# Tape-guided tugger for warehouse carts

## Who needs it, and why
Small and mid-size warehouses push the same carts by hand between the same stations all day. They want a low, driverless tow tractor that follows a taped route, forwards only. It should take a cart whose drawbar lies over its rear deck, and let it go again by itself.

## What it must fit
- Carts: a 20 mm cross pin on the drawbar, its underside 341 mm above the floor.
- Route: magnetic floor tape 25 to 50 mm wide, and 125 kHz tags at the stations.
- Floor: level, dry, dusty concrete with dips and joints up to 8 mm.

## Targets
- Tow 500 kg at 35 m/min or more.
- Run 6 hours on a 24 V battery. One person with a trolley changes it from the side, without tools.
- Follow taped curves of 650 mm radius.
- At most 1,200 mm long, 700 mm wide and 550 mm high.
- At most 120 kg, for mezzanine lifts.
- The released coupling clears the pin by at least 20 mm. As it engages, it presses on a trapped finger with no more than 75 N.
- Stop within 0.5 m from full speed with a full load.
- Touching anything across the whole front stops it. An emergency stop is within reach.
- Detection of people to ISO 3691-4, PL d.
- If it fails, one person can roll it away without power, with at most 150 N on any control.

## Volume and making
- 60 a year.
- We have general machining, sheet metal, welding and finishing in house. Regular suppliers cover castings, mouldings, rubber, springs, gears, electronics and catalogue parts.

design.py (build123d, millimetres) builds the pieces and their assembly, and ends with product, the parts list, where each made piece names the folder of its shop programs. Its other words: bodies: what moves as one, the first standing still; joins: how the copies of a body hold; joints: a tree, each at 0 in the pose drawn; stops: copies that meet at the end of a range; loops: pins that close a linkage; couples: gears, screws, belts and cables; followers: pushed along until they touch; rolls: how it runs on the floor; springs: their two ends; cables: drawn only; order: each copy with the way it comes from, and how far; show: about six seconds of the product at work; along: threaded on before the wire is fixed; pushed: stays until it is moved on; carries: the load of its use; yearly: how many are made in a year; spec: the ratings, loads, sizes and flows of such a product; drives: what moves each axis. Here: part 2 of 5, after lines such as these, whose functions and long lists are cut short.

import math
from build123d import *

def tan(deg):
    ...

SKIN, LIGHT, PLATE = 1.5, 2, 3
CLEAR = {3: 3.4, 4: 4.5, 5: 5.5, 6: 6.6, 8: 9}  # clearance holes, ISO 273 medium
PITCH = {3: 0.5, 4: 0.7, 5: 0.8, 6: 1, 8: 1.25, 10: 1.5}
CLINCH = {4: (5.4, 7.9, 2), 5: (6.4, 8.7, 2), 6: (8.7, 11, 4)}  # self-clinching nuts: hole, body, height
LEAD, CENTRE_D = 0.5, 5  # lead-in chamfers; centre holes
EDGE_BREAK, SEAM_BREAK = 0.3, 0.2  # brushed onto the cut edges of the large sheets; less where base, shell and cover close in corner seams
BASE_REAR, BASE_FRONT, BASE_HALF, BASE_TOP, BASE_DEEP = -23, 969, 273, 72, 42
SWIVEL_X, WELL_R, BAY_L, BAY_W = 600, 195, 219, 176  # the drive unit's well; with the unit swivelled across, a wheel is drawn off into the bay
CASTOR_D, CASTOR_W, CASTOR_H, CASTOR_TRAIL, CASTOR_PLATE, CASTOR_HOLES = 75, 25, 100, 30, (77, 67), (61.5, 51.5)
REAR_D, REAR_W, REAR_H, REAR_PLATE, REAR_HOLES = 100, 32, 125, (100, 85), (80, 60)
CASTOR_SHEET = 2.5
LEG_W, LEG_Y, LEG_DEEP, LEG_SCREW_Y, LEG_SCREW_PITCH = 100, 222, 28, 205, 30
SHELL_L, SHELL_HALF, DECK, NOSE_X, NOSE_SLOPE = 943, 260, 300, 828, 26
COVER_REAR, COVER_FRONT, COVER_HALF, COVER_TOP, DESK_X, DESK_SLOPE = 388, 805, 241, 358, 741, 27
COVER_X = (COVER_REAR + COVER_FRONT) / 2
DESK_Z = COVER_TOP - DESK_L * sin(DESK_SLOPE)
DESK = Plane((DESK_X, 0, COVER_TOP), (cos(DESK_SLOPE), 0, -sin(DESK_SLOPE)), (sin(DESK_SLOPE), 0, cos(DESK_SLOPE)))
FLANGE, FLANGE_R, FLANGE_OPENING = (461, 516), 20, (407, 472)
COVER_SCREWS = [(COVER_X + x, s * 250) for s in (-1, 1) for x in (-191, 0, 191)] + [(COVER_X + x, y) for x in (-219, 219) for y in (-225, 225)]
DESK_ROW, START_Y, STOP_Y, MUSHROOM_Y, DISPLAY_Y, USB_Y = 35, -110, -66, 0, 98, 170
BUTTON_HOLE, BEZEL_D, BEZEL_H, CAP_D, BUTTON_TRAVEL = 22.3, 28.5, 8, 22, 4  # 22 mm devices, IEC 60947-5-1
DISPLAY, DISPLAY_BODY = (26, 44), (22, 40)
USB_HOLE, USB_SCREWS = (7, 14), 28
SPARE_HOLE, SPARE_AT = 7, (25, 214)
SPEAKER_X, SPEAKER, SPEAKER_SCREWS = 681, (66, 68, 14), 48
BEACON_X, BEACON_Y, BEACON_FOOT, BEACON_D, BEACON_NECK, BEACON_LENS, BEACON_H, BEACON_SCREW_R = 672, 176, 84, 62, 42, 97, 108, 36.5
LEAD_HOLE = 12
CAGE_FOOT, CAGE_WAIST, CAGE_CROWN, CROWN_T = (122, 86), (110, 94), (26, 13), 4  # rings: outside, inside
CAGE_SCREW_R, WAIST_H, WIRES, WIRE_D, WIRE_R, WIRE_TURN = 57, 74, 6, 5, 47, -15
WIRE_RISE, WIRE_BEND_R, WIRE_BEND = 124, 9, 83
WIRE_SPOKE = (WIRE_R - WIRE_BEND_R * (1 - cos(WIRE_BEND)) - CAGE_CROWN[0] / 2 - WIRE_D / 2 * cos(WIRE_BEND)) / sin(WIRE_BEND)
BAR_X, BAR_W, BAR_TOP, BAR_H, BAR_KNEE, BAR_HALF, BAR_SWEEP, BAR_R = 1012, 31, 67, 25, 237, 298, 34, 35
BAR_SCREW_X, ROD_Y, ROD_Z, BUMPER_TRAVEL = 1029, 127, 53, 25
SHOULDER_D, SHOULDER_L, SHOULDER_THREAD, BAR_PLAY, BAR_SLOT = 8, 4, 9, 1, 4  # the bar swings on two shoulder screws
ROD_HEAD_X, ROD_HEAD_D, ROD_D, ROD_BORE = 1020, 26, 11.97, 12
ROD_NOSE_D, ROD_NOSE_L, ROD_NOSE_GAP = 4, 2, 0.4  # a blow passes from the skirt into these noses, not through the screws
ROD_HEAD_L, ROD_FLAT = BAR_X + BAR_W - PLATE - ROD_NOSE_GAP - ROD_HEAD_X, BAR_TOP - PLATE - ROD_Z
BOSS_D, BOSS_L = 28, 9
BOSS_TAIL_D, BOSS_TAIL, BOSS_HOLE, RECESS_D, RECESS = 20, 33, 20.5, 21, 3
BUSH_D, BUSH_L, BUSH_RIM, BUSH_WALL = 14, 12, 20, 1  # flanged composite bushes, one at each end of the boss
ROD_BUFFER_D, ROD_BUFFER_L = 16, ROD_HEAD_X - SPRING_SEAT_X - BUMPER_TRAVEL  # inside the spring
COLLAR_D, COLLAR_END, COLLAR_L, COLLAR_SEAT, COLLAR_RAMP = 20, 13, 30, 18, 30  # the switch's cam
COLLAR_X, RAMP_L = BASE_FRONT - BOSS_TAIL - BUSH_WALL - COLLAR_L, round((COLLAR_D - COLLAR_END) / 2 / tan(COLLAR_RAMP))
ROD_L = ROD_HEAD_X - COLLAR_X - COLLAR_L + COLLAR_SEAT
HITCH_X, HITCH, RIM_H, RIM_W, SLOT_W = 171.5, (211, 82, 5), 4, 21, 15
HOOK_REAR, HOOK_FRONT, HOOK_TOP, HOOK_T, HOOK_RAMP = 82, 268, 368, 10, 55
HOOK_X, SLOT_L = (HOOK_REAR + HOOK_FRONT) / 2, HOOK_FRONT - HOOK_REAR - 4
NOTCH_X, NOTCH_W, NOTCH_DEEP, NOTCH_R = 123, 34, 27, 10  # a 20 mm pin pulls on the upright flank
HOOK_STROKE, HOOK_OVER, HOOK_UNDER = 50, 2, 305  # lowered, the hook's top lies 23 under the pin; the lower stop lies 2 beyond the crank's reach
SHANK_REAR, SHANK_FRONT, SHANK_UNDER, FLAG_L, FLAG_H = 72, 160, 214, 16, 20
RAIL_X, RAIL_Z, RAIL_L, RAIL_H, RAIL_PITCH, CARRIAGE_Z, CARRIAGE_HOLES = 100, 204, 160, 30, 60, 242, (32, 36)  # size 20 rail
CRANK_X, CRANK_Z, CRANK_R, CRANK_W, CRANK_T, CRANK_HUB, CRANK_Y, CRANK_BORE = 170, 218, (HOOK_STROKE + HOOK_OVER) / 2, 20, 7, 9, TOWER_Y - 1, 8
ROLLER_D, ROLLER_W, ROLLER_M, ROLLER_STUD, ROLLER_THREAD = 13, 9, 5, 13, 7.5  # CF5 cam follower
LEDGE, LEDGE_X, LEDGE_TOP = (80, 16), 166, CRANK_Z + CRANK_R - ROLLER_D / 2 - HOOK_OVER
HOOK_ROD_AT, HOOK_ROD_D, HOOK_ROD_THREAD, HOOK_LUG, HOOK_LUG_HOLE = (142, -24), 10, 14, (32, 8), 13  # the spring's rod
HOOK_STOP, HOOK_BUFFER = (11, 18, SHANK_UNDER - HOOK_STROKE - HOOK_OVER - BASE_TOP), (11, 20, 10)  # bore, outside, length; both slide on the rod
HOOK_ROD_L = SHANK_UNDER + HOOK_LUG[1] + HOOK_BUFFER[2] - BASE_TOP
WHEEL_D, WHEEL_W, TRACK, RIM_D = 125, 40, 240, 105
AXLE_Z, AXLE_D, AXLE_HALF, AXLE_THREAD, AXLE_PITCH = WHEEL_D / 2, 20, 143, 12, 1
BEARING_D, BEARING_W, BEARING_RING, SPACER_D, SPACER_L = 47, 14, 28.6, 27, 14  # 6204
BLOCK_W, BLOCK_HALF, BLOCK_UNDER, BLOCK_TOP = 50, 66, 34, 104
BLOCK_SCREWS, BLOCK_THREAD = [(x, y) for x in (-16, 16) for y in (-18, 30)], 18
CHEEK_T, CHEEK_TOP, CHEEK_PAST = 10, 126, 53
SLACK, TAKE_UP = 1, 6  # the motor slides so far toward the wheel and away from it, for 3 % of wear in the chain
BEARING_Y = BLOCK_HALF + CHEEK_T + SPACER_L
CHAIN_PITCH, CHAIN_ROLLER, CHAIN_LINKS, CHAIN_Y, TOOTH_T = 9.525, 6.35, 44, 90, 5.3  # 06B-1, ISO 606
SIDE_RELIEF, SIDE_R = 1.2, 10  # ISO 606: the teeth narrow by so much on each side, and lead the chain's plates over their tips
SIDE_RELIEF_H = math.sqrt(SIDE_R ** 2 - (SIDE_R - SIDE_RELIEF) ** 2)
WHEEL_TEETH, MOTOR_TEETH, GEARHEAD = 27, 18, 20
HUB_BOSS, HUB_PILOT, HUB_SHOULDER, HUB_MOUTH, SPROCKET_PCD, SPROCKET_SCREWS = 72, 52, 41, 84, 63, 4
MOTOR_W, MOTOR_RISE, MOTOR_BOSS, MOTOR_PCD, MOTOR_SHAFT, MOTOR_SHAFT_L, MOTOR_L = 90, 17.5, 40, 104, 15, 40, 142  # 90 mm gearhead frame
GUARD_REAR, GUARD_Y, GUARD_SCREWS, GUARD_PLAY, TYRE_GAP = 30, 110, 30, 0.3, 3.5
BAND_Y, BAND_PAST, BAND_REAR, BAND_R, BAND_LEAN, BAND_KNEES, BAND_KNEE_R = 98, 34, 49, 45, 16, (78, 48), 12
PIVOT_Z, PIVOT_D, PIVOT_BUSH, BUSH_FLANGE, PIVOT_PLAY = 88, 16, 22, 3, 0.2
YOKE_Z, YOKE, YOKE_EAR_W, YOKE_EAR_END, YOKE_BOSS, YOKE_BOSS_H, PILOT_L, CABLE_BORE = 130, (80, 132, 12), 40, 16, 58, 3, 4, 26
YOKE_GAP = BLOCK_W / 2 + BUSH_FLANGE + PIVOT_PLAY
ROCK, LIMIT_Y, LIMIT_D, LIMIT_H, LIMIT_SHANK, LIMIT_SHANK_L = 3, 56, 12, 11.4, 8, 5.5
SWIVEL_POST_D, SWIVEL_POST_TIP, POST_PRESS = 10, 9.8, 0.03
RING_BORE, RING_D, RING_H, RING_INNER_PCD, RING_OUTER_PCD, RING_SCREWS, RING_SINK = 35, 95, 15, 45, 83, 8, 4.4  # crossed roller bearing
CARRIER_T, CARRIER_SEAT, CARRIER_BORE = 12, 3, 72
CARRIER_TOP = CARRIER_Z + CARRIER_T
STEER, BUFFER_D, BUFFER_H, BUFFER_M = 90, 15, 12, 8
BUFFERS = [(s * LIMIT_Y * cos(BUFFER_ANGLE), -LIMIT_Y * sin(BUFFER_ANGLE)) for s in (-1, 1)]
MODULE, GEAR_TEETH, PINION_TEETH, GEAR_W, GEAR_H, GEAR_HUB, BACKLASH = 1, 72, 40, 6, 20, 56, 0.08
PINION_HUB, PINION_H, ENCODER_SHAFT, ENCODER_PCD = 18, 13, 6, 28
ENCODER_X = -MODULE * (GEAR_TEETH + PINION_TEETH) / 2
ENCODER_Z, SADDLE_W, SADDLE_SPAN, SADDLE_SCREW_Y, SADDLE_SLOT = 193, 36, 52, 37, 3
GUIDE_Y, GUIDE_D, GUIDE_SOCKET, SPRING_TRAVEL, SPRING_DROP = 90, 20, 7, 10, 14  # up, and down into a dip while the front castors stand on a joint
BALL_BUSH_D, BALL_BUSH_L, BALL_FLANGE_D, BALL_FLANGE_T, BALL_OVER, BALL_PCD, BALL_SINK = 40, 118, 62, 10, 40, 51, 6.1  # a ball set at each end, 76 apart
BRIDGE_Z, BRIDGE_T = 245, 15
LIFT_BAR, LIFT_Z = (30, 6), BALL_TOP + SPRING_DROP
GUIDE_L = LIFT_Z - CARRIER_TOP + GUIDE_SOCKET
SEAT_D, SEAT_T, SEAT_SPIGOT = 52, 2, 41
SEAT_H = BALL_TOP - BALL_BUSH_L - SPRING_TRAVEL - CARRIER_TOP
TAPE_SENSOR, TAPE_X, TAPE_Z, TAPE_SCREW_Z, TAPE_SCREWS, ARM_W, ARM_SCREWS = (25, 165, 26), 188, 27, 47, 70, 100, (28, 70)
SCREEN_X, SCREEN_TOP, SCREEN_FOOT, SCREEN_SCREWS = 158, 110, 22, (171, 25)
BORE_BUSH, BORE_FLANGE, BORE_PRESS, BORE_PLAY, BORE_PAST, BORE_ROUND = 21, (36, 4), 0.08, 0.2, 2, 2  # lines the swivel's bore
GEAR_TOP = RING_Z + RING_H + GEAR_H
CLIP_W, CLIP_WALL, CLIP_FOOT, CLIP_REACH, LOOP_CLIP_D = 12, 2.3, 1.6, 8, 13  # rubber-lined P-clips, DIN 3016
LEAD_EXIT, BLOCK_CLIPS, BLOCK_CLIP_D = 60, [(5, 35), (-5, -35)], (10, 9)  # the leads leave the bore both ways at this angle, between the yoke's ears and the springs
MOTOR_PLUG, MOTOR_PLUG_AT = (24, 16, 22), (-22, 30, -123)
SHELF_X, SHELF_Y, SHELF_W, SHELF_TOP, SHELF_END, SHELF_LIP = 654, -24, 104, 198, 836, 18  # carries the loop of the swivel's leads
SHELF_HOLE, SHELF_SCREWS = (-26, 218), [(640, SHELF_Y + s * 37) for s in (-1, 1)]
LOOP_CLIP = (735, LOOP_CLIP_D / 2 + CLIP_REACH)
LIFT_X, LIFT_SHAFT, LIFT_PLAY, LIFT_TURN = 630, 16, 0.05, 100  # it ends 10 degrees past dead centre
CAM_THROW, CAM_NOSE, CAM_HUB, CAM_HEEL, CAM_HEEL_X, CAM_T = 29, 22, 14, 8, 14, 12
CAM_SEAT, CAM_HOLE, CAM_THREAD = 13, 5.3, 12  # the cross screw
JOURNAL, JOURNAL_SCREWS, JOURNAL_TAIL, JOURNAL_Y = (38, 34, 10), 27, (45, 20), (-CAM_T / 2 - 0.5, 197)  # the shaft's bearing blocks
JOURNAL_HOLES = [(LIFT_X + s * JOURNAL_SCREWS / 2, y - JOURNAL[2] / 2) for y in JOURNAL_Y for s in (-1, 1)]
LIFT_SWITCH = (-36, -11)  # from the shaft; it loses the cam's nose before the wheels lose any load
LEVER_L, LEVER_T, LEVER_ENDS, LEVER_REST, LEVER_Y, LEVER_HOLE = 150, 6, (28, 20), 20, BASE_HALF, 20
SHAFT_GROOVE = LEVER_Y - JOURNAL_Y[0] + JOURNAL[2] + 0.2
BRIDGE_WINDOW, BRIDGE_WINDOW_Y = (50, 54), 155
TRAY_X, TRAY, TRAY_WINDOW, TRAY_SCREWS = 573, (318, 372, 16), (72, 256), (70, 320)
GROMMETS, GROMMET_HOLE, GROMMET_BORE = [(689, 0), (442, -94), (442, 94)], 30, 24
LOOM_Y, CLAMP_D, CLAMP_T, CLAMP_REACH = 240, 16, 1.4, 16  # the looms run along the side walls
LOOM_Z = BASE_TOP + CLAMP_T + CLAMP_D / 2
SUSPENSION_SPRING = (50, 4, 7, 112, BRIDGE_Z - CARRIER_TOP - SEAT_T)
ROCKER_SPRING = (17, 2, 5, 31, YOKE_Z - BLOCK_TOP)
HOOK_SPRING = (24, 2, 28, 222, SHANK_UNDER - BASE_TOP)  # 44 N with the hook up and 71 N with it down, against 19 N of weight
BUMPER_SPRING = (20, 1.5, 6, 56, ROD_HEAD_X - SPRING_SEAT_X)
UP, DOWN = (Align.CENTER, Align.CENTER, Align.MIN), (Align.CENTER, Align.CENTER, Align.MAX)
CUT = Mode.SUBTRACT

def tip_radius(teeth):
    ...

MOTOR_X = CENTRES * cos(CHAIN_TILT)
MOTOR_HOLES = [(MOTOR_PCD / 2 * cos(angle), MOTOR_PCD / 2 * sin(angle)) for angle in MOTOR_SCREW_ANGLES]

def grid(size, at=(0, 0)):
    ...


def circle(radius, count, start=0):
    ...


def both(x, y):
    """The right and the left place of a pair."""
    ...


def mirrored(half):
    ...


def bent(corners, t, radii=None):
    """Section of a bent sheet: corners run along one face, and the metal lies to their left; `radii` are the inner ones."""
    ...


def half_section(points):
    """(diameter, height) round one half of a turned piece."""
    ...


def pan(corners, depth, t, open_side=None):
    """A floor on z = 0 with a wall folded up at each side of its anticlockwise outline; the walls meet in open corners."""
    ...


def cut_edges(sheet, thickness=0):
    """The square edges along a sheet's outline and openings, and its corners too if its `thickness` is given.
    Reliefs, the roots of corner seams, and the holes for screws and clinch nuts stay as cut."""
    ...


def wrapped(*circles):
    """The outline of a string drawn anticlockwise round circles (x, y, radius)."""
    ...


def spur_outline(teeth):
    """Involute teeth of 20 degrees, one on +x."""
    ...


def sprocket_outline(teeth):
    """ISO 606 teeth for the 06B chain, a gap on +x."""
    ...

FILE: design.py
# ---------------------------------------------------------------- cover and cages
def make_cover(brushed=True):
    foot, knee = DECK + SKIN, COVER_TOP - 2 * SKIN
    rear, front = COVER_REAR + 2 * SKIN + 0.5, DESK_X - 2 * SKIN * tan(DESK_SLOPE / 2) - 0.5  # just inside the top's bends
    with BuildPart() as cover:
        section = [(COVER_FRONT, foot), (COVER_FRONT, DESK_Z), (DESK_X, COVER_TOP), (COVER_REAR, COVER_TOP), (COVER_REAR, foot)]
        extrude(Plane.XZ * bent(section, SKIN), amount=COVER_HALF - SKIN - 0.2, both=True)
        with Locations(*[((rear + front) / 2, y, COVER_TOP) for y in (SKIN - COVER_HALF, COVER_HALF - SKIN)]):  # reliefs for the side bends
            Box(front - rear, 2 * SKIN, SKIN, align=DOWN, mode=CUT)
        across = [(COVER_HALF, foot), (COVER_HALF, COVER_TOP), (-COVER_HALF, COVER_TOP), (-COVER_HALF, foot)]
        extrude(Plane.YZ.offset(rear + SKIN) * bent(across, SKIN), amount=front - rear - 2 * SKIN, dir=(1, 0, 0))
        with BuildSketch(Plane.XZ.offset(COVER_HALF), Plane.XZ.offset(SKIN - COVER_HALF)):
            Polygon((COVER_REAR, foot), (COVER_FRONT, foot), (COVER_FRONT, DESK_Z), (DESK_X + 2 * SKIN / tan(DESK_SLOPE), knee), (COVER_REAR, knee), align=None)
        extrude(amount=-SKIN)
        with BuildSketch(Plane.XY.offset(COVER_TOP)):
            for cage in CAGES:
                for d, places in [(CLINCH[4][0], circle(BEACON_SCREW_R, 3)), (CLEAR[3], circle(CAGE_SCREW_R, 4)), (LEAD_HOLE, [(0, 0)])]:
                    with Locations(*[tuple((cage * Pos(*at)).position)[:2] for at in places]):
                        Circle(d / 2)
            with Locations((SPEAKER_X, 0)):
                Circle(LEAD_HOLE / 2)
                with GridLocations(0, SPEAKER_SCREWS, 1, 2):
                    Circle(CLEAR[4] / 2)
        extrude(amount=-SKIN, mode=CUT)
        with BuildSketch(DESK):
            with Locations(*[(DESK_ROW, y) for y in (START_Y, STOP_Y, MUSHROOM_Y)]):
                Circle(BUTTON_HOLE / 2)
            with Locations((DESK_ROW, DISPLAY_Y)):
                Rectangle(DISPLAY_BODY[0] + 0.3, DISPLAY_BODY[1] + 0.3)
            with Locations((DESK_ROW, USB_Y)):
                Rectangle(*USB_HOLE)
                with GridLocations(0, USB_SCREWS, 1, 2):
                    Circle(CLEAR[3] / 2)
            with Locations(SPARE_AT):
                Circle(SPARE_HOLE / 2)
        extrude(amount=-SKIN, mode=CUT)
        if brushed:
            chamfer(cut_edges(cover.part), SEAM_BREAK)
    return cover.part


def make_cover_flange(brushed=True):
    with BuildPart() as flange:
        with BuildSketch():
            RectangleRounded(*FLANGE, FLANGE_R)
            RectangleRounded(*FLANGE_OPENING, 3, mode=CUT)
            with Locations(*[(x - COVER_X, y) for x, y in COVER_SCREWS]):
                Circle(CLEAR[6] / 2, mode=CUT)
        extrude(amount=SKIN)
        if brushed:
            chamfer(cut_edges(flange.part), EDGE_BREAK)
    return flange.part


def make_cage_foot():
    with BuildPart() as foot:
        with BuildSketch():
            Circle(CAGE_FOOT[0] / 2)
            Circle(CAGE_FOOT[1] / 2, mode=CUT)
            with PolarLocations(CAGE_SCREW_R, 4):
                Circle(CLEAR[3] / 2, mode=CUT)
        extrude(amount=LIGHT)
    return foot.part


def make_cage_waist():
    with BuildPart() as waist:
        with BuildSketch():
            Circle(CAGE_WAIST[0] / 2)
            Circle(CAGE_WAIST[1] / 2, mode=CUT)
            with PolarLocations(WIRE_R, WIRES):  # notches that space the wires
                Circle(WIRE_D / 2 + 0.1, mode=CUT)
        extrude(amount=LIGHT)
    return waist.part


def make_cage_crown():
    with BuildPart() as crown:
        with BuildSketch():
            Circle(CAGE_CROWN[0] / 2)
            Circle(CAGE_CROWN[1] / 2, mode=CUT)
        extrude(amount=CROWN_T)
    return crown.part


def make_cage_wire():
    with BuildPart() as wire:
        with BuildLine(Plane.XZ):
            upright = Line((0, 0), (0, WIRE_RISE))
            knee = JernArc(upright @ 1, (0, 1), WIRE_BEND_R, WIRE_BEND)
            PolarLine(knee @ 1, WIRE_SPOKE, 90 + WIRE_BEND)
        with BuildSketch():
            Circle(WIRE_D / 2)
        sweep()
    return wire.part


# ---------------------------------------------------------------- bumper
def bumper_edge(out):
    """Corners of the line that runs so far ahead of the bar's rear edge."""
    knee = BAR_KNEE + out * tan(BAR_SWEEP / 2)
    return mirrored([(out - (BAR_HALF - knee) * tan(BAR_SWEEP), BAR_HALF), (out, knee)])


def make_bumper_bar(brushed=True):
    with BuildPart() as bar:
        with BuildSketch():
            with BuildLine():
                FilletPolyline(*bumper_edge(BAR_W), radius=BAR_R)
                FilletPolyline(*bumper_edge(0), radius=PLATE)
                for end in (0, -1):
                    Line(bumper_edge(BAR_W)[end], bumper_edge(0)[end])
            make_face()
            with Locations((BAR_SCREW_X - BAR_X, -ROD_Y)):
                Circle((SHOULDER_D + BAR_PLAY) / 2, mode=CUT)
            with Locations((BAR_SCREW_X - BAR_X, ROD_Y)):  # lets one end give way alone
                SlotCenterToCenter(BAR_SLOT, SHOULDER_D + BAR_PLAY, rotation=90, mode=CUT)
        extrude(amount=PLATE, dir=(0, 0, 1))
        if brushed:
            chamfer(cut_edges(bar.part), EDGE_BREAK)
    return bar.part


def make_bumper_skirt(brushed=True):
    with BuildPart() as skirt:
        extrude(bent(bumper_edge(BAR_W), PLATE, [BAR_R - PLATE] * 2), amount=BAR_H - PLATE, dir=(0, 0, 1))
        if brushed:
            chamfer(cut_edges(skirt.part), EDGE_BREAK)
    return skirt.part


def make_bumper_boss():
    """Its collar seats on the base's front wall at z = 0, and its tail passes through the cross member."""
    with BuildPart() as boss:
        revolve(half_section([(BUSH_D, -BOSS_TAIL), (BOSS_TAIL_D, -BOSS_TAIL), (BOSS_TAIL_D, 0), (BOSS_D, 0), (BOSS_D, BOSS_L - LEAD), (BOSS_D - 2 * LEAD, BOSS_L),
                              (RECESS_D, BOSS_L), (RECESS_D, BOSS_L - RECESS), (BUSH_D, BOSS_L - RECESS)]), Axis.Z)
        chamfer(boss.edges().filter_by(GeomType.CIRCLE).group_by(SortBy.RADIUS)[0], LEAD)
    return boss.part


def make_bumper_rod():
    with BuildPart() as rod:
        revolve(half_section([(0, -ROD_L), (ROD_D - 2 * LEAD, -ROD_L), (ROD_D, LEAD - ROD_L), (ROD_D, 0), (ROD_HEAD_D, 0),
                              (ROD_HEAD_D, ROD_HEAD_L - ROD_NOSE_L), (ROD_NOSE_D, ROD_HEAD_L), (0, ROD_HEAD_L)]), Axis.Z)
        with Locations((0, ROD_FLAT, 0)):  # the bar lies on this flat
            Box(ROD_HEAD_D, ROD_HEAD_D, ROD_HEAD_L, align=(Align.CENTER, Align.MIN, Align.MIN), mode=CUT)
        with Locations(Location((0, 0, BAR_SCREW_X - ROD_HEAD_X), (90, 0, 0))):
            Hole(3)
        with Locations(Location((0, 0, -ROD_L), (180, 0, 0))):
            add(tapped(6, 15), mode=CUT)
    return rod.part


def make_bumper_buffer():
    with BuildPart() as buffer:
        Cylinder(ROD_BUFFER_D / 2, ROD_BUFFER_L, align=UP)
        Hole(ROD_BORE / 2)
    return buffer.part


def make_bumper_collar():
    """Keeps the rod in; its ramp forces the switch's contacts open as the rod goes back."""
    with BuildPart() as collar:
        revolve(half_section([(CLEAR[6], 0), (COLLAR_END, 0), (COLLAR_D, RAMP_L), (COLLAR_D, COLLAR_L - LEAD), (COLLAR_D - 2 * LEAD, COLLAR_L), (ROD_BORE, COLLAR_L),
                              (ROD_BORE, COLLAR_L - COLLAR_SEAT), (CLEAR[6], COLLAR_L - COLLAR_SEAT)]), Axis.Z)
    return collar.part


def tapped(m, depth):
    """A blind thread below z = 0, with three pitches of core hole and the drill's point under it."""
    core, floor = m - PITCH[m], depth + 3 * PITCH[m]
    with BuildPart() as hole:
        revolve(half_section([(0, 0), (0, -floor - core / 2 / tan(70)), (core, -floor), (core, -depth), (m, -depth), (m, 0)]), Axis.Z)
    return hole.part


def coil(sizes):
    outer, wire, _, _, fitted = sizes
    with BuildPart() as spring:
        Cylinder(outer / 2, fitted, align=UP)
        Hole(outer / 2 - wire)
    return spring.part


def make_bumper_spring():
    return coil(BUMPER_SPRING)


def make_rocker_spring():
    return coil(ROCKER_SPRING)


def make_hook_spring():
    return coil(HOOK_SPRING)


def make_suspension_spring():
    return coil(SUSPENSION_SPRING)


# ---------------------------------------------------------------- hitch
def make_hitch_base():
    with BuildPart() as base:
        with BuildSketch():
            RectangleRounded(*HITCH[:2], 4)
        extrude(amount=HITCH[2])
        with BuildSketch(Plane.XY.offset(HITCH[2])):
            with Locations((HOOK_X - HITCH_X, 0)):
                SlotCenterToCenter(SLOT_L, RIM_W)
        extrude(amount=RIM_H)
        chamfer(base.edges().group_by(Axis.Z)[-1], 2)
        with BuildSketch():
            with Locations((HOOK_X - HITCH_X, 0)):
                SlotCenterToCenter(SLOT_L, SLOT_W)
        extrude(amount=HITCH[2] + RIM_H, mode=CUT)
    return base.part


def make_hook_plate():
    """Drawn lying flat: x as on the vehicle, y its height."""
    flag, step = SHANK_REAR - FLAG_L, HOOK_REAR - SHANK_REAR
    with BuildPart() as hook:
        with BuildSketch() as outline:
            Polygon((flag, SHANK_UNDER), (SHANK_FRONT, SHANK_UNDER), (SHANK_FRONT, HOOK_UNDER), (HOOK_FRONT, HOOK_UNDER), (HOOK_FRONT, HOOK_TOP), (HOOK_REAR, HOOK_TOP),
                    (HOOK_REAR, HOOK_UNDER - step), (SHANK_REAR, HOOK_UNDER - 2 * step), (SHANK_REAR, SHANK_UNDER + FLAG_H), (flag, SHANK_UNDER + FLAG_H), align=None)
            nearest = lambda *at: outline.vertices().sort_by_distance(at)[0]
            fillet(nearest(HOOK_FRONT, HOOK_TOP), HOOK_RAMP)
            fillet(nearest(SHANK_FRONT, HOOK_UNDER), 20)
            with Locations((NOTCH_X, HOOK_TOP)):  # the drawbar's cross pin lies here
                RectangleRounded(NOTCH_W, 2 * NOTCH_DEEP, NOTCH_R, mode=CUT)
            fillet([nearest(x, HOOK_TOP) for x in (HOOK_REAR, NOTCH_X - NOTCH_W / 2, NOTCH_X + NOTCH_W / 2)], 3)
            with Locations(*grid(CARRIAGE_HOLES, (RAIL_X, CARRIAGE_Z))):
                Circle(CLEAR[5] / 2, mode=CUT)
        extrude(amount=HOOK_T)
    return hook.part


def make_hook_ledge():
    """The crank's roller presses it down; nothing but the spring lifts the hook, so that it yields to a pin or a hand."""
    with BuildPart() as ledge:
        with BuildSketch():
            RectangleRounded(*LEDGE, 3, align=(Align.CENTER, Align.MAX))
        extrude(amount=HOOK_T)
    return ledge.part


def make_hook_lug():
    """Rests on the spring, and meets a stop at each end of the stroke; its origin is the rod's axis."""
    root = -HOOK_T / 2 - HOOK_ROD_AT[1]
    with BuildPart() as lug:
        with BuildSketch() as outline:
            with Locations((0, root)):
                Rectangle(HOOK_LUG[0], root + HOOK_LUG[0] / 2, align=(Align.CENTER, Align.MAX))
            fillet(outline.vertices().group_by(Axis.Y)[0], 10)
            Circle(HOOK_LUG_HOLE / 2, mode=CUT)
        extrude(amount=HOOK_LUG[1])
    return lug.part


def make_hook_rod():
    with BuildPart() as rod:
        Cylinder(HOOK_ROD_D / 2, HOOK_ROD_L, align=UP)
        chamfer(rod.edges().filter_by(GeomType.CIRCLE), LEAD)
        with Locations(Rot(180, 0, 0), Pos(0, 0, HOOK_ROD_L)):
            add(tapped(6, HOOK_ROD_THREAD), mode=CUT)
    return rod.part


def make_hook_stop():
    """Guides the spring, and leads a load on the lowered hook into the base."""
    return make_washer(*HOOK_STOP)


def make_hook_buffer():
    return make_washer(*HOOK_BUFFER)


def make_hook_crank():
    """The follower's stud sits in a reamed hole, and its nut lies beside the hub."""
    with BuildPart() as crank:
        Cylinder(CRANK_W / 2, CRANK_HUB, align=UP)
        with BuildSketch(Plane.XY.offset(CRANK_HUB)):
            with Locations((CRANK_R / 2, 0)):
                SlotCenterToCenter(CRANK_R, CRANK_W)
        extrude(amount=CRANK_T)
        Hole(CRANK_BORE / 2)
        with Locations((CRANK_R, 0)):
            Hole(ROLLER_M / 2)
        with Locations(Location((0, 0, CRANK_HUB / 2), (-90, 0, 0))):  # set screw on the shaft's flat
            Cylinder(2.5, CRANK_W / 2, align=UP, mode=CUT)
    return crank.part


# ---------------------------------------------------------------- drive unit; wheel pieces turn about z, which points outward
def make_axle_block():
    """Its origin is the middle of the axle."""
    under, top, pivot = BLOCK_UNDER - AXLE_Z, BLOCK_TOP - AXLE_Z, PIVOT_Z - AXLE_Z
    with BuildPart() as block:
        with Locations((0, 0, under)):
            Box(BLOCK_W, 2 * BLOCK_HALF, top - under, align=UP)
        for end in (Plane.XZ.offset(BLOCK_HALF), Plane.XZ.rotated((0, 0, 180)).offset(BLOCK_HALF)):
            with Locations(end):
                CounterSinkHole(AXLE_D / 2, AXLE_D / 2 + LEAD, BLOCK_HALF, 90)
                with Locations(*BLOCK_SCREWS):
                    add(tapped(6, BLOCK_THREAD), mode=CUT)
        for face in (Plane.YZ.offset(BLOCK_W / 2), Plane.YZ.rotated((0, 0, 180)).offset(BLOCK_W / 2)):
            with Locations(face * Pos(0, pivot)):
                CounterSinkHole(PIVOT_BUSH / 2, PIVOT_BUSH / 2 + LEAD, BLOCK_W / 2, 90)
        with Locations(*[(x, y, top) for x, y in both(0, LIMIT_Y)]):
            Hole(LIMIT_SHANK / 2, LIMIT_SHANK_L + 2.5)
        with Locations(*[(x, y, top) for x, y in BLOCK_CLIPS]):
            add(tapped(5, 11), mode=CUT)
        with Locations(*[Location((x, y, under), (180, 0, 0)) for x, y in grid(ARM_SCREWS)]):
            add(tapped(5, 11), mode=CUT)
    return block.part


def chain_case(end, play=0):
    """Corners round the chain, from the motor's end below to the motor's end above; the top is level with the motor plate's."""
    rear, knees = -BAND_REAR - play, [(BAND_KNEES[0], BLOCK_UNDER - AXLE_Z - play), (BAND_KNEES[1] - play / tan(BAND_LEAN), CHEEK_TOP - AXLE_Z)]
    lower, upper = [[(end, y), (x, y), (rear, y - (x - rear) * tan(BAND_LEAN))] for x, y in knees]
    return lower + upper[::-1]


def make_motor_plate():
    """Carries the motor, and is the inner wall of the chain case."""
    high, corners = CHEEK_TOP - AXLE_Z, chain_case(MOTOR_X + CHEEK_PAST)
    with BuildPart() as plate:
        with BuildSketch() as outline:
            Polygon(*corners[::-1], align=None)
            for corner, radius in zip(corners, [4, BAND_KNEE_R, BAND_R, BAND_R, BAND_KNEE_R, 4]):
                fillet(outline.vertices().sort_by_distance(corner)[0], radius)
            with Locations((MOTOR_X + (TAKE_UP - SLACK) / 2, MOTOR_RISE)):  # the motor slides in these slots to tension the chain
                SlotCenterToCenter(SLACK + TAKE_UP, MOTOR_BOSS + 0.5, mode=CUT)
                with Locations(*MOTOR_HOLES):
                    SlotCenterToCenter(SLACK + TAKE_UP, CLEAR[6], mode=CUT)
        extrude(amount=CHEEK_T)
        with Locations(Rot(180, 0, 0), Pos(0, 0, CHEEK_T)):
            CounterSinkHole(AXLE_D / 2, AXLE_D / 2 + LEAD, counter_sink_angle=90)
        with Locations(*[(x, y, CHEEK_T) for x, y in BLOCK_SCREWS]):
            CounterBoreHole(CLEAR[6] / 2, 5.5, CHEEK_T / 2)
        with Locations(*[Location((MOTOR_X + s * GUARD_SCREWS / 2, high, CHEEK_T / 2), (-90, 0, 0)) for s in (-1, 1)]):
            add(tapped(4, 10), mode=CUT)
    return plate.part


def make_wheel_axle():
    waist, seat = AXLE_D - 0.04, BLOCK_HALF + CHEEK_T
    half = [(0, AXLE_HALF - CENTRE_D / 2 / tan(30)), (CENTRE_D, AXLE_HALF), (AXLE_D - 2 * AXLE_PITCH, AXLE_HALF), (AXLE_D, AXLE_HALF - AXLE_PITCH), (AXLE_D, seat + 1), (waist, seat)]
    with BuildPart() as axle:
        revolve(half_section(mirrored(half)), Axis.Z)
    return axle.part


def make_wheel_spacer():
    with BuildPart() as spacer:
        Cylinder(SPACER_D / 2, SPACER_L, align=UP)
        Hole(AXLE_D / 2 + 0.1)
    return spacer.part


def make_wheel_hub():
    """z = 0 is its inner end, flush with the inner bearing."""
    seat, inner, outer = CHAIN_Y + TOOTH_T / 2 - BEARING_Y, (TRACK - WHEEL_W) / 2 - BEARING_Y, (TRACK + WHEEL_W) / 2 - BEARING_Y
    second, pilot = BEARING_W + SPACER_L, HUB_PILOT - 0.04
    mouth, fit = second + BEARING_W, BEARING_D - 0.02  # N7 seats, for outer rings that turn
    with BuildPart() as hub:
        revolve(half_section([(fit + 2 * LEAD, 0), (pilot - 2 * LEAD, 0), (pilot, LEAD), (pilot, seat), (HUB_BOSS, seat), (HUB_BOSS, inner), (RIM_D - 2, inner), (RIM_D, inner + 1),
                              (RIM_D, outer - 1), (RIM_D - 2, outer), (HUB_MOUTH + 8, outer), (HUB_MOUTH, mouth), (fit + 2 * LEAD, mouth), (fit, mouth - LEAD), (fit, second),
                              (HUB_SHOULDER, second), (HUB_SHOULDER, BEARING_W), (fit, BEARING_W), (fit, LEAD)]), Axis.Z)
        with Locations(*[Location((x, y, seat), (180, 0, 0)) for x, y in circle(SPROCKET_PCD / 2, SPROCKET_SCREWS)]):
            add(tapped(5, 10), mode=CUT)
    return hub.part


def make_drive_tyre():
    bore = RIM_D + 0.1  # room for the bond
    with BuildPart() as tyre:
        revolve(half_section([(bore, 0), (WHEEL_D - 4, 0), (WHEEL_D, 2), (WHEEL_D, WHEEL_W - 2), (WHEEL_D - 4, WHEEL_W), (bore, WHEEL_W)]), Axis.Z)
    return tyre.part


def make_wheel_sprocket():
    flat = tip_radius(WHEEL_TEETH) - SIDE_RELIEF_H
    with BuildPart() as sprocket:
        with BuildSketch(Plane.XZ):  # the blank, with the teeth's side relief
            with BuildLine():
                lower, upper = JernArc((flat, 0), (1, 0), SIDE_R, 30), JernArc((flat, TOOTH_T), (1, 0), SIDE_R, -30)
                Line(lower @ 1, upper @ 1)
                Polyline(lower @ 0, (0, 0), (0, TOOTH_T), upper @ 0)
            make_face()
        revolve(axis=Axis.Z)
        extrude(sprocket_outline(WHEEL_TEETH), amount=2 * TOOTH_T, both=True, mode=Mode.INTERSECT)
        Hole(HUB_PILOT / 2)
        with PolarLocations(SPROCKET_PCD / 2, SPROCKET_SCREWS):
            Hole(CLEAR[5] / 2)
    return sprocket.part


def make_chain_band():
    """Lies round the motor plate's edge, over the chain's runs and the wheel's sprocket; it springs open to come off."""
    high, corners = CHEEK_TOP - AXLE_Z, chain_case(MOTOR_X + BAND_PAST, GUARD_PLAY)
    with BuildPart() as band:
        extrude(Plane.XY.offset(BLOCK_HALF) * bent(corners, SKIN, [BAND_KNEE_R, BAND_R, BAND_R, BAND_KNEE_R]), amount=BAND_Y - BLOCK_HALF, dir=(0, 0, 1))
        with Locations(*[Location((MOTOR_X + s * GUARD_SCREWS / 2, high + SKIN, BLOCK_HALF + CHEEK_T / 2), (-90, 0, 0)) for s in (-1, 1)]):
            Hole(CLEAR[4] / 2, SKIN)
    return band.part


def make_chain_guard():
    """Caps the motor's sprocket and the band's ends; the wheel covers the rest."""
    under, high = BLOCK_UNDER - AXLE_Z - 2 * (GUARD_PLAY + SKIN), CHEEK_TOP - AXLE_Z + 2 * SKIN
    rear, front = GUARD_REAR - MOTOR_X, CHEEK_PAST + GUARD_PLAY + SKIN
    with BuildPart() as guard:
        with Locations(Location((0, 0, GUARD_Y + SKIN), (180, 0, 0))):
            add(pan([(rear, -high), (front, -high), (front, -under), (rear, -under)], GUARD_Y + SKIN - BLOCK_HALF, SKIN, open_side=3))
        with Locations(*[Location((s * GUARD_SCREWS / 2, high, BLOCK_HALF + CHEEK_T / 2), (-90, 0, 0)) for s in (-1, 1)]):
            Hole(CLEAR[4] / 2, SKIN)
        with Locations((BAND_KNEES[0] + SKIN - MOTOR_X, under, BLOCK_HALF)):  # the band's lower run leaves through this notch
            Box(MOTOR_X, 3 * SKIN, GUARD_Y, align=(Align.MAX, Align.MIN, Align.MIN), mode=CUT)
        with Locations((BAND_KNEES[1] - MOTOR_X, high, BLOCK_HALF)):  # clears the yoke as the unit rocks
            Box(MOTOR_X, 2 * SKIN, CHEEK_T, align=(Align.MAX, Align.CENTER, Align.MIN), mode=CUT)
        with Locations((-MOTOR_X, 0, GUARD_Y)):
            Cylinder(WHEEL_D / 2 + TYRE_GAP, SKIN, align=UP, mode=CUT)
    return guard.part


def make_sensor_arm():
    under = BLOCK_UNDER - PLATE
    with BuildPart() as arm:
        extrude(Plane.XZ * bent([(-BLOCK_W / 2, under), (TAPE_X, under), (TAPE_X, TAPE_SCREW_Z + 8)], PLATE), amount=ARM_W / 2, both=True)
        with Locations(*grid(ARM_SCREWS)):
            Hole(CLEAR[5] / 2)
        with Locations(*both(*SCREEN_SCREWS)):
            Hole(CLINCH[4][0] / 2)
        with Locations(*[Plane.YZ.offset(TAPE_X) * Pos(s * TAPE_SCREWS / 2, TAPE_SCREW_Z) for s in (-1, 1)]):
            Hole(CLINCH[4][0] / 2, PLATE)
    return arm.part


def make_sensor_screen():
    """Soft steel, as wide as the tape sensor: it takes up the stray field of the motor and brake behind it."""
    with BuildPart() as screen:
        extrude(Plane.XZ * bent([(SCREEN_X, SCREEN_TOP), (SCREEN_X, BLOCK_UNDER), (SCREEN_X + SCREEN_FOOT, BLOCK_UNDER)], SKIN), amount=TAPE_SENSOR[1] / 2, both=True)
        with Locations(*both(*SCREEN_SCREWS)):
            Hole(CLEAR[4] / 2)
    return screen.part


def make_yoke():
    """z = 0 is the underside of its plate."""
    pivot, top = PIVOT_Z - YOKE_Z, YOKE[2] + YOKE_BOSS_H
    with BuildPart() as yoke:
        with BuildSketch():
            RectangleRounded(*YOKE[:2], 12)
        extrude(amount=YOKE[2])
        with GridLocations(YOKE[0] / 2 + YOKE_GAP, 0, 2, 1):
            Box(YOKE[0] / 2 - YOKE_GAP, YOKE_EAR_W, YOKE_EAR_END - pivot, align=DOWN)
        Cylinder(YOKE_BOSS / 2, top, align=UP)
        Cylinder(RING_BORE / 2 - 0.01, top + PILOT_L, align=UP)
        chamfer(yoke.edges().group_by(Axis.Z)[-1], LEAD)
        Hole(CABLE_BORE / 2)
        with PolarLocations(RING_INNER_PCD / 2, RING_SCREWS):
            Hole(CLEAR[4] / 2)
        for d, y in [(LIMIT_SHANK, -LIMIT_Y), (SWIVEL_POST_D, LIMIT_Y)]:
            with Locations((0, y)):
                Hole(d / 2)
        with Locations(Plane.YZ * Pos(0, pivot)):
            Hole(PIVOT_D / 2)
    return yoke.part

def make_rocker_pin():
    d, grip = PIVOT_D - 0.03, YOKE[0] + 0.1
    with BuildPart() as pin:  # groove for a DIN 471 circlip, 15.2 x 1.1
        revolve(half_section([(0, CENTRE_D / 2 / tan(30) - grip - 4), (CENTRE_D, -grip - 4), (d - 2, -grip - 4), (d, -grip - 3), (d, -grip - 1.1), (15.2, -grip - 1.1), (15.2, -grip), (d, -grip), (d, 0), (22, 0), (22, 3.5), (21, 4), (0, 4)]), Axis.Z)
    return pin.part


def make_limit_post():
    shank = LIMIT_SHANK + POST_PRESS
    with BuildPart() as post:
        revolve(half_section([(0, -LIMIT_SHANK_L), (shank - 2 * LEAD, -LIMIT_SHANK_L), (shank, LEAD - LIMIT_SHANK_L), (shank, 0), (LIMIT_D, 0), (LIMIT_D, LIMIT_H), (0, LIMIT_H)]), Axis.Z)
    return post.part


def make_swivel_post():
    """Pressed through the whole of the yoke's plate: its head ends the rocking, and its tip the swivel."""
    shank, top = SWIVEL_POST_D + POST_PRESS, YOKE[2] + LIMIT_H
    with BuildPart() as post:
        revolve(half_section([(0, -LIMIT_H), (LIMIT_D, -LIMIT_H), (LIMIT_D, 0), (shank, 0), (shank, YOKE[2] - LEAD), (SWIVEL_POST_TIP, YOKE[2]),
                              (SWIVEL_POST_TIP, top - LEAD), (SWIVEL_POST_TIP - 2 * LEAD, top), (0, top)]), Axis.Z)
    return post.part


def make_carrier():
    with BuildPart() as carrier:
        with BuildSketch() as outline:
            end = GUIDE_Y + SEAT_D / 2
            Polygon(*mirrored([(ENCODER_X - SADDLE_W / 2 - 1, 50), (-SEAT_D / 2, end), (SEAT_D / 2, end), (LIMIT_Y + 12, 30)]), align=None)
            fillet(outline.vertices(), 12)
        extrude(amount=CARRIER_T)
        with Locations(Rot(180, 0, 0)):
            CounterBoreHole(CARRIER_BORE / 2, RING_D / 2, CARRIER_SEAT)
        with Locations(*circle(RING_OUTER_PCD / 2, RING_SCREWS), *both(ENCODER_X, SADDLE_SCREW_Y)):
            Hole(2)
        with Locations(*BUFFERS):
            Hole(BUFFER_M / 2)
        with Locations(*[(x, y, CARRIER_T) for x, y in both(0, GUIDE_Y)]):
            CounterBoreHole(CLEAR[8] / 2, GUIDE_D / 2, GUIDE_SOCKET)
    return carrier.part


def make_guide_rod():
    with BuildPart() as rod:
        Cylinder(GUIDE_D / 2, GUIDE_L, align=UP)
        chamfer(rod.edges().filter_by(GeomType.CIRCLE), 1)
        with Locations(Rot(180, 0, 0), Pos(0, 0, GUIDE_L)):
            add(tapped(8, 18), mode=CUT)
    return rod.part


def make_spring_seat():
    """Centres the spring, and meets the ball bush at the top of the travel."""
    bore = GUIDE_D + 0.3
    with BuildPart() as seat:
        revolve(half_section([(bore, 0), (SEAT_D, 0), (SEAT_D, SEAT_T), (SEAT_SPIGOT, SEAT_T), (SEAT_SPIGOT, SEAT_H - 1), (SEAT_SPIGOT - 2, SEAT_H), (bore, SEAT_H)]), Axis.Z)
    return seat.part


def make_bridge_plate():
    with BuildPart() as bridge:
        with BuildSketch():
            RectangleRounded(LEG_W, 2 * LEG_Y, 6)
            with Locations(*both(0, BRIDGE_WINDOW_Y)):
                RectangleRounded(*BRIDGE_WINDOW, 10, mode=CUT)
        extrude(amount=BRIDGE_T)
        with Locations(*[(x, y, BRIDGE_T) for x, y in both(0, GUIDE_Y)]):
            CounterSinkHole(BALL_BUSH_D / 2, BALL_BUSH_D / 2 + LEAD, counter_sink_angle=90)
            with PolarLocations(BALL_PCD / 2, 4, 45):
                Hole(3)
        with Locations(*grid(TRAY_SCREWS), *[(x - SWIVEL_X, y) for x, y in JOURNAL_HOLES + SHELF_SCREWS]):
            Hole(2.5)
        with GridLocations(LEG_SCREW_PITCH, 2 * LEG_SCREW_Y, 3, 2):
            Hole(CLEAR[6] / 2)
    return bridge.part


def make_lift_bar():
    """Ties the guide rods, and hangs the drive unit on the cam, or on the ball bushes when the vehicle is lifted."""
    r = LIFT_BAR[0] / 2
    with BuildPart() as bar:
        with BuildSketch():
            add(wrapped((0, -GUIDE_Y, r), (LIFT_X - SWIVEL_X, 0, r), (0, GUIDE_Y, r)))
            with Locations(*both(0, GUIDE_Y)):
                Circle(CLEAR[8] / 2, mode=CUT)
        extrude(amount=LIFT_BAR[1])
    return bar.part


def make_lift_cam():
    """Drawn lying flat, as it rests with its nose on the bridge; turned past dead centre, it stands on its heel."""
    heel = Vector(CAM_HEEL_X, CAM_HEEL - CAM_NOSE).rotate(Axis.Z, LIFT_TURN)
    with BuildPart() as cam:
        extrude(wrapped((-CAM_THROW, 0, CAM_NOSE), (0, 0, CAM_HUB), (heel.X, heel.Y, CAM_HEEL)), amount=CAM_T, dir=(0, 0, 1))
        Hole(LIFT_SHAFT / 2)
        with Locations(Plane.YZ * Pos(0, CAM_T / 2)):
            Cylinder(CAM_HOLE / 2, CAM_SEAT, align=UP, mode=CUT)
            with Locations((0, 0, CAM_SEAT)):
                Cylinder(5, CAM_HUB, align=UP, mode=CUT)
            add(tapped(5, LIFT_SHAFT / 2 + CAM_THREAD), mode=CUT)
    return cam.part


def make_lift_shaft():
    """z = 0 is the lever's end; groove for a DIN 471 circlip, 15.2 x 1.1."""
    d, groove = LIFT_SHAFT - LIFT_PLAY, SHAFT_GROOVE
    with BuildPart() as shaft:
        revolve(half_section([(0, 0), (d - 2, 0), (d, 1), (d, groove), (15.2, groove), (15.2, groove + 1.1), (d, groove + 1.1), (d, groove + 3), (d - 2, groove + 4), (CENTRE_D, groove + 4),
                              (0, groove + 4 - CENTRE_D / 2 / tan(30))]), Axis.Z)
        with Locations(Plane.YZ * Pos(0, LEVER_Y)):
            Hole(CAM_HOLE / 2)
    return shaft.part


def make_lift_lever():
    with BuildPart() as lever:
        with BuildSketch():
            add(wrapped((0, 0, LEVER_ENDS[0] / 2), (LEVER_L, 0, LEVER_ENDS[1] / 2)))
            Circle(LIFT_SHAFT / 2 + 0.1, mode=CUT)
            with Locations((LEVER_L, 0)):
                Circle(CLEAR[6] / 2, mode=CUT)
        extrude(amount=LEVER_T)
    return lever.part


def make_lift_bearing():
    """Drawn lying flat, with the shaft at the origin; the inner block's tail holds the switch that sees the cam."""
    width, high, thick = JOURNAL
    with BuildPart() as block:
        with BuildSketch():
            with Locations((width / 2, -CAM_NOSE)):
                Rectangle(width, high, align=(Align.MAX, Align.MIN))
                Rectangle(width / 2 + JOURNAL_TAIL[0], JOURNAL_TAIL[1], align=(Align.MAX, Align.MIN))
            Circle(LIFT_SHAFT / 2, mode=CUT)
            with Locations(LIFT_SWITCH):
                Circle(4, mode=CUT)
        extrude(amount=thick)
        with Locations(Plane.XZ * Pos(0, thick / 2)):
            with GridLocations(JOURNAL_SCREWS, 0, 2, 1):
                Hole(CLEAR[5] / 2)
    return block.part


def make_bore_bush():
    """Pressed into the steering gear, with its flange on z = 0; it reaches through the yoke, and both mouths are rounded."""
    seat, stem, end = CABLE_BORE + BORE_PRESS, CABLE_BORE - BORE_PLAY, YOKE_Z - BORE_PAST - GEAR_TOP
    with BuildPart() as bush:
        revolve(half_section([(BORE_BUSH, end), (stem, end), (stem, -GEAR_H), (seat, 1 - GEAR_H), (seat, 0), (BORE_FLANGE[0], 0), BORE_FLANGE, (BORE_BUSH, BORE_FLANGE[1])]), Axis.Z)
        fillet(bush.edges().filter_by(GeomType.CIRCLE).group_by(SortBy.RADIUS)[0], BORE_ROUND)
    return bush.part


def make_loop_shelf():
    """Hangs under the bridge; the leads pass a grommet in its web, and lie in a loop on its floor."""
    web, floor = SHELF_X - LIGHT, SHELF_TOP - LIGHT
    with BuildPart() as shelf:
        section = [(LIFT_X, BRIDGE_Z - LIGHT), (web, BRIDGE_Z - LIGHT), (web, floor), (SHELF_END, floor), (SHELF_END, SHELF_TOP + SHELF_LIP)]
        extrude(Plane.XZ.offset(-SHELF_Y) * bent(section, LIGHT), amount=SHELF_W / 2, both=True)
        with Locations(*[(x, y, BRIDGE_Z) for x, y in SHELF_SCREWS]):
            Hole(CLEAR[5] / 2, LIGHT)
        with Locations((*LOOP_CLIP, SHELF_TOP)):
            Hole(CLINCH[5][0] / 2, LIGHT)
        with Locations(Plane.YZ.offset(SHELF_X) * Pos(*SHELF_HOLE)):
            Cylinder(GROMMET_HOLE / 2, LIGHT, align=DOWN, mode=CUT)
    return shelf.part


def make_steering_gear():
    pilot = RING_BORE - 0.04
    with BuildPart() as gear:
        revolve(half_section([(0, -PILOT_L), (pilot - 2 * LEAD, -PILOT_L), (pilot, LEAD - PILOT_L), (pilot, 0), (GEAR_HUB, 0), (GEAR_HUB, GEAR_H), (0, GEAR_H)]), Axis.Z)
        extrude(Plane.XY.offset(GEAR_H - GEAR_W) * spur_outline(GEAR_TEETH), amount=GEAR_W, dir=(0, 0, 1))
        with Locations((0, 0, GEAR_H)):
            CounterSinkHole(CABLE_BORE / 2, CABLE_BORE / 2 + 2, counter_sink_angle=90)
        with PolarLocations(RING_INNER_PCD / 2, 4):
            Hole(CLEAR[4] / 2)
    return gear.part


def make_encoder_pinion():
    with BuildPart() as pinion:
        extrude(spur_outline(PINION_TEETH), amount=GEAR_W, dir=(0, 0, 1))
        Cylinder(PINION_HUB / 2, PINION_H, align=UP)
        Hole(ENCODER_SHAFT / 2)
        with Locations(Location((0, 0, (GEAR_W + PINION_H) / 2), (0, -90, 0))):  # set screw on the shaft's flat
            Cylinder(1.5, PINION_HUB / 2, align=UP, mode=CUT)
    return pinion.part


def make_encoder_saddle():
    under, leg, end = ENCODER_Z - LIGHT - CARRIER_TOP, SADDLE_SPAN / 2, SADDLE_SCREW_Y + 6
    with BuildPart() as saddle:
        extrude(Plane.YZ * bent([(-end, 0), (-leg, 0), (-leg, under), (leg, under), (leg, 0), (end, 0)], LIGHT), amount=SADDLE_W / 2, both=True)
        Hole(6.5)
        with Locations(*circle(ENCODER_PCD / 2, 3, 90)):
            Hole(CLEAR[3] / 2)
        with BuildSketch():  # the saddle slides in these slots to set the gears' backlash
            with Locations(*both(0, SADDLE_SCREW_Y)):
                SlotCenterToCenter(SADDLE_SLOT, CLEAR[4])
        extrude(amount=LIGHT, mode=CUT)
    return saddle.part


# ---------------------------------------------------------------- fasteners, to their standards
def hexagon(across):
    with BuildSketch() as outline:
        RegularPolygon(across / 2, 6, major_radius=False)
    return outline.sketch


def shank(m, length):
    return half_section([(0, -length), (0.8 * m, -length), (m, 0.1 * m - length), (m, 0), (0, 0)])


def make_cap_screw(m, length):
    head, key = {3: (5.5, 2.5), 4: (7, 3), 5: (8.5, 4), 6: (10, 5), 8: (13, 6)}[m]
    with BuildPart() as screw:
        Cylinder(head / 2, m, align=UP)
        chamfer(screw.edges().sort_by(Axis.Z)[-1], m / 10)
        revolve(shank(m, length), Axis.Z)
        extrude(Pos(0, 0, m) * hexagon(key), amount=-0.55 * m, mode=CUT)
    return screw.part


def make_shoulder_screw():
    with BuildPart() as screw:  # DIN 923 M6; z = 0 is the end of its shoulder
        Cylinder(SHOULDER_D / 2, SHOULDER_L, align=UP)
        with Locations((0, 0, SHOULDER_L)):
            Cylinder(6.5, 3.1, align=UP)
        fillet(screw.edges().sort_by(Axis.Z)[-1], 1)
        revolve(shank(6, SHOULDER_THREAD), Axis.Z)
        extrude(Pos(0, 0, SHOULDER_L + 3.1) * hexagon(4), amount=-3, mode=CUT)
    return screw.part


def make_button_screw(m, length):
    head, high, key = {4: (7.6, 2.2, 2.5), 6: (10.5, 3.3, 4)}[m]
    with BuildPart() as screw:
        Cylinder(head / 2, high, align=UP)
        fillet(screw.edges().sort_by(Axis.Z)[-1], 0.8 * high)
        revolve(shank(m, length), Axis.Z)
        extrude(Pos(0, 0, high) * hexagon(key), amount=-0.6 * high, mode=CUT)
    return screw.part


def make_pan_screw(m, length):
    head, high = {3: (5.6, 2.4), 4: (8, 3.1)}[m]
    with BuildPart() as screw:
        Cylinder(head / 2, high, align=UP)
        fillet(screw.edges().sort_by(Axis.Z)[-1], high / 2)
        revolve(shank(m, length), Axis.Z)
        with Locations(Pos(0, 0, high), Location((0, 0, high), (0, 0, 90))):
            Box(m, m / 5, high / 2, align=DOWN, mode=CUT)
    return screw.part


def make_hex_bolt(m, length):
    across, high = {6: (10, 4)}[m]
    with BuildPart() as bolt:
        extrude(hexagon(across), amount=high)
        revolve(shank(m, length), Axis.Z)
    return bolt.part


def make_thumb_screw():
    with BuildPart() as screw:  # DIN 464 M5 x 10
        Cylinder(5, 7.5, align=UP)
        with BuildSketch(Plane.XY.offset(7.5)):
            Circle(10)
            with PolarLocations(10, 30):
                Circle(0.4, mode=CUT)
        extrude(amount=4)
        revolve(shank(5, 10), Axis.Z)
    return screw.part


def make_set_screw(m, length):
    with BuildPart() as screw:
        revolve(shank(m, length), Axis.Z)
        extrude(hexagon(m / 2), amount=-m / 2, mode=CUT)
    return screw.part


def make_nut(m, across, high, insert=0):
    with BuildPart() as nut:
        extrude(hexagon(across), amount=high)
        if insert:
            Cylinder(0.45 * across, high + insert, align=UP)
        Hole(m / 2)
    return nut.part


def make_washer(bore, outside, thick):
    with BuildPart() as washer:
        Cylinder(outside / 2, thick, align=UP)
        Hole(bore / 2)
    return washer.part


def make_clinch_nut(m):
    hole, body, high = CLINCH[m]
    with BuildPart() as nut:
        Cylinder(body / 2, high, align=UP)
        Cylinder(hole / 2, 0.9, align=DOWN)
        Hole(m / 2)
    return nut.part


def make_weld_stud():
    with BuildPart() as stud:
        Cylinder(3.25, 1, align=UP)
        Cylinder(2.5, 12, align=UP)
    return stud.part


def make_axle_nut():
    with BuildPart() as nut:  # KMK 4
        revolve(half_section([(AXLE_D, 0), (26, 0), (32, 1.7), (32, 9), (AXLE_D, 9)]), Axis.Z)
        with PolarLocations(16, 4):
            Box(4, 4, 18, mode=CUT)
    return nut.part


def make_circlip():
    with BuildPart() as clip:  # DIN 471 16 x 1
        with BuildSketch():
            with Locations((0.4, 0)):
                Circle(9.6)
            with Locations((-9.4, 0)):
                RectangleRounded(4, 9, 1.5)
            Circle(7.6, mode=CUT)
            Rectangle(12, 1.5, align=(Align.MAX, Align.CENTER), mode=CUT)
        extrude(amount=1)
    return clip.part


def make_grommet(hole, bore, panel, lip=2):
    with BuildPart() as grommet:
        revolve(half_section([(bore, -1.5), (hole + 2 * lip, -1.5), (hole + 2 * lip, 0), (hole, 0), (hole, panel), (hole + 4, panel), (hole + 4, panel + 1.5), (bore, panel + 1.5)]), Axis.Z)
    return grommet.part


def make_loom_clamp():
    with BuildPart() as clamp:
        with BuildSketch(Plane.XZ):
            Rectangle(CLAMP_REACH + 6, 2 * CLAMP_T, align=Align.MIN)
            with Locations((0, LOOM_Z - BASE_TOP)):
                Circle(CLAMP_D / 2 + CLAMP_T)
                Circle(CLAMP_D / 2, mode=CUT)
        extrude(amount=6, both=True)
        with Locations((CLAMP_REACH, 0)):
            Hole(CLEAR[4] / 2)
    return clamp.part


def make_p_clip(d):
    """Its screw stands on the origin, and the bundle runs along y."""
    with BuildPart() as clip:  # band and lining are drawn as one
        with BuildSketch(Plane.XZ):
            with Locations((-d / 2 - CLIP_REACH, 0)):
                Rectangle(d / 2 + CLIP_REACH + CLIP_W / 2, CLIP_FOOT, align=Align.MIN)
                with Locations((0, d / 2 + CLIP_WALL)):
                    Circle(d / 2 + CLIP_WALL)
                    Circle(d / 2, mode=CUT)
        extrude(amount=CLIP_W / 2, both=True)
        Hole(2.65)
    return clip.part


def make_ball_knob():
    with BuildPart() as knob:  # DIN 319 C25
        with Locations((0, 0, 10)):
            Sphere(12.5)
        split(bisect_by=Plane.XY)
        Cylinder(3, 11, align=UP, mode=CUT)
    return knob.part


# ---------------------------------------------------------------- bought running gear
def make_castor_plate():
    with BuildPart() as plate:
        with BuildSketch():
            RectangleRounded(*CASTOR_PLATE, 6)
            with Locations(*grid(CASTOR_HOLES)):
                Circle(4.1, mode=CUT)
        extrude(amount=-CASTOR_SHEET)
        revolve(half_section([(0, -16.6), (10, -16.6), (15, -14.2), (10, -14.2), (10, -6.8), (46, -6.8), (36, -CASTOR_SHEET), (0, -CASTOR_SHEET)]), Axis.Z)  # upper race and king pin
    return plate.part


def make_castor_fork():
    crown, axle, hub = -11.5, CASTOR_D / 2 - CASTOR_H, 16
    with BuildPart() as fork:
        extrude(Plane.YZ * bent([(hub + CASTOR_SHEET, -CASTOR_H), (hub + CASTOR_SHEET, crown), (-hub - CASTOR_SHEET, crown), (-hub - CASTOR_SHEET, -CASTOR_H)], CASTOR_SHEET), amount=CASTOR_D, both=True)
        with BuildSketch(Plane.XZ):
            Polygon((25, crown), (-25, crown), (-CASTOR_TRAIL - 11, axle), (-CASTOR_TRAIL - 6, axle - 10), (-CASTOR_TRAIL + 7, axle - 9), (25, crown - 9), align=None)
        extrude(amount=CASTOR_D, both=True, mode=Mode.INTERSECT)
        with Locations((0, 0, crown)):  # lower race
            Cone(25, 23, 4.6, align=UP)
            Cylinder(5.1, 12, mode=CUT)
        with Locations(Location((-CASTOR_TRAIL, 0, axle), (90, 0, 0))):
            Cylinder(4, 2 * hub + 18)
        for s in (-1, 1):
            extrude(Plane((-CASTOR_TRAIL, s * (hub + CASTOR_SHEET), axle), (1, 0, 0), (0, s, 0)) * hexagon(13), amount=5)
    return fork.part


def make_castor_wheel(d, wide, hub, axle):
    half = [(axle + 0.2, hub / 2 - 0.2), (2.3 * axle, hub / 2 - 0.2), (2.3 * axle, 0.2 * wide), (0.72 * d, 0.2 * wide), (0.72 * d, wide / 2), (d, wide / 2)]
    with BuildPart() as wheel:
        revolve(half_section(mirrored(half)), Axis.Z)
        fillet(wheel.edges().filter_by(GeomType.CIRCLE).group_by(SortBy.RADIUS)[-1], 0.18 * wide)
    return wheel.part


def make_rear_bracket():
    axle, hub = REAR_D / 2 - REAR_H, 20
    with BuildPart() as bracket:
        with BuildSketch():
            RectangleRounded(*REAR_PLATE, 8)
            with Locations(*grid(REAR_HOLES)):
                Circle(4.5, mode=CUT)
        extrude(amount=-CASTOR_SHEET)
        with BuildSketch(Plane.XZ.offset(hub), Plane.XZ.offset(-hub - CASTOR_SHEET)):
            Polygon((-28, -CASTOR_SHEET), (-13, axle), (13, axle), (28, -CASTOR_SHEET), align=None)
            with Locations((0, axle)):
                Circle(13)
        extrude(amount=CASTOR_SHEET)
        with Locations(Location((0, 0, axle), (90, 0, 0))):
            Cylinder(5, 2 * hub)
        for s in (-1, 1):
            extrude(Plane((0, s * (hub + CASTOR_SHEET), axle), (1, 0, 0), (0, s, 0)) * hexagon(16), amount=6)
    return bracket.part


def make_bearing_inner():
    return make_washer(AXLE_D, BEARING_RING, BEARING_W)


def make_bearing_outer():
    bore = BEARING_RING + 0.1
    with BuildPart() as ring:  # its balls and seals are one with it
        revolve(half_section([(bore, 0.3), (40, 0.3), (40, 0), (BEARING_D, 0), (BEARING_D, BEARING_W), (40, BEARING_W), (40, BEARING_W - 0.3), (bore, BEARING_W - 0.3)]), Axis.Z)
    return ring.part


def make_swivel_outer_ring():
    with BuildPart() as ring:
        revolve(half_section([(66.5, 0), (RING_D - 1.5, 0), (RING_D, 0.75), (RING_D, RING_H - 0.75), (RING_D - 1.5, RING_H), (66.5, RING_H), (66.5, 11.7), (75, RING_H / 2), (66.5, 3.3)]), Axis.Z)
        with Locations(Rot(180, 0, 0)):
            with PolarLocations(RING_OUTER_PCD / 2, RING_SCREWS):
                CounterBoreHole(CLEAR[4] / 2, 4, RING_SINK)
    return ring.part


def make_swivel_inner_ring():
    with BuildPart() as ring:  # the rollers are drawn as one ridge
        revolve(half_section([(RING_BORE, 0), (65.5, 0), (65.5, 3.3), (66.3, 3.3), (74.8, RING_H / 2), (66.3, 11.7), (65.5, 11.7), (65.5, RING_H), (RING_BORE, RING_H)]), Axis.Z)
        with PolarLocations(RING_INNER_PCD / 2, RING_SCREWS):
            Hole(2)
    return ring.part


def make_rocker_bush():
    with BuildPart() as bush:
        Cylinder(14, BUSH_FLANGE, align=UP)
        Cylinder(PIVOT_BUSH / 2, 16 - BUSH_FLANGE, align=DOWN)
        Hole(PIVOT_D / 2 + 0.01)
    return bush.part


def make_bumper_bush():
    with BuildPart() as bush:
        Cylinder(BUSH_RIM / 2, BUSH_WALL, align=UP)
        Cylinder(BUSH_D / 2, BUSH_L - BUSH_WALL, align=DOWN)
        Hole(ROD_BORE / 2 + 0.01)
    return bush.part


def make_ball_bush():
    """z = 0 is the underside of its flange."""
    with BuildPart() as bush:
        Cylinder(BALL_FLANGE_D / 2, BALL_FLANGE_T, align=UP)
        with Locations((0, 0, BALL_FLANGE_T)):
            with PolarLocations(BALL_PCD / 2, 4, 45):
                CounterBoreHole(CLEAR[6] / 2, 5.3, BALL_SINK)
        with Locations((0, 0, BALL_FLANGE_T + BALL_OVER)):
            Cylinder(BALL_BUSH_D / 2, BALL_BUSH_L, align=DOWN)
        Hole(GUIDE_D / 2 + 0.02)
    return bush.part


def make_swivel_buffer():
    with BuildPart() as buffer:
        Cylinder(BUFFER_D / 2, BUFFER_H, align=UP)
        fillet(buffer.edges().sort_by(Axis.Z)[-1], 1.5)
        Cylinder(BUFFER_M / 2, 10, align=DOWN)
        extrude(Pos(0, 0, BUFFER_H) * hexagon(4), amount=-4, mode=CUT)
    return buffer.part


def make_gearmotor():
    """Gearhead, motor and brake behind the mounting face, z = 0."""
    with BuildPart() as case:
        for start, end, corner in [(0, 48, 6), (48, 104, 14)]:
            with BuildSketch(Plane.XY.offset(-start)):
                RectangleRounded(MOTOR_W, MOTOR_W, corner)
            extrude(amount=start - end)
        Cylinder(38, MOTOR_L, align=DOWN)
        fillet(case.edges().sort_by(Axis.Z)[0], 4)
        with Locations(MOTOR_PLUG_AT):  # the plug of its leads is drawn as one with its socket
            Box(*MOTOR_PLUG)
        Cylinder(MOTOR_BOSS / 2, 3, align=UP)
        with Locations((0, 0, 3)):
            Hole(MOTOR_SHAFT / 2 + 0.05, 33)
        with Locations(*circle(MOTOR_PCD / 2, 4, 45)):
            Hole(3, 14)
    return case.part


def make_gearmotor_shaft():
    with BuildPart() as shaft:
        with Locations((0, 0, -30)):
            Cylinder(MOTOR_SHAFT / 2, MOTOR_SHAFT_L + 30, align=UP)
        chamfer(shaft.edges().sort_by(Axis.Z)[-1], LEAD)
        with BuildSketch(Plane.YZ.offset(MOTOR_SHAFT / 2 - 3)):  # its key, DIN 6885 A 5 x 5 x 20
            with Locations((0, MOTOR_SHAFT_L - 11)):
                SlotOverall(20, 5, rotation=90)
        extrude(amount=5)
    return shaft.part
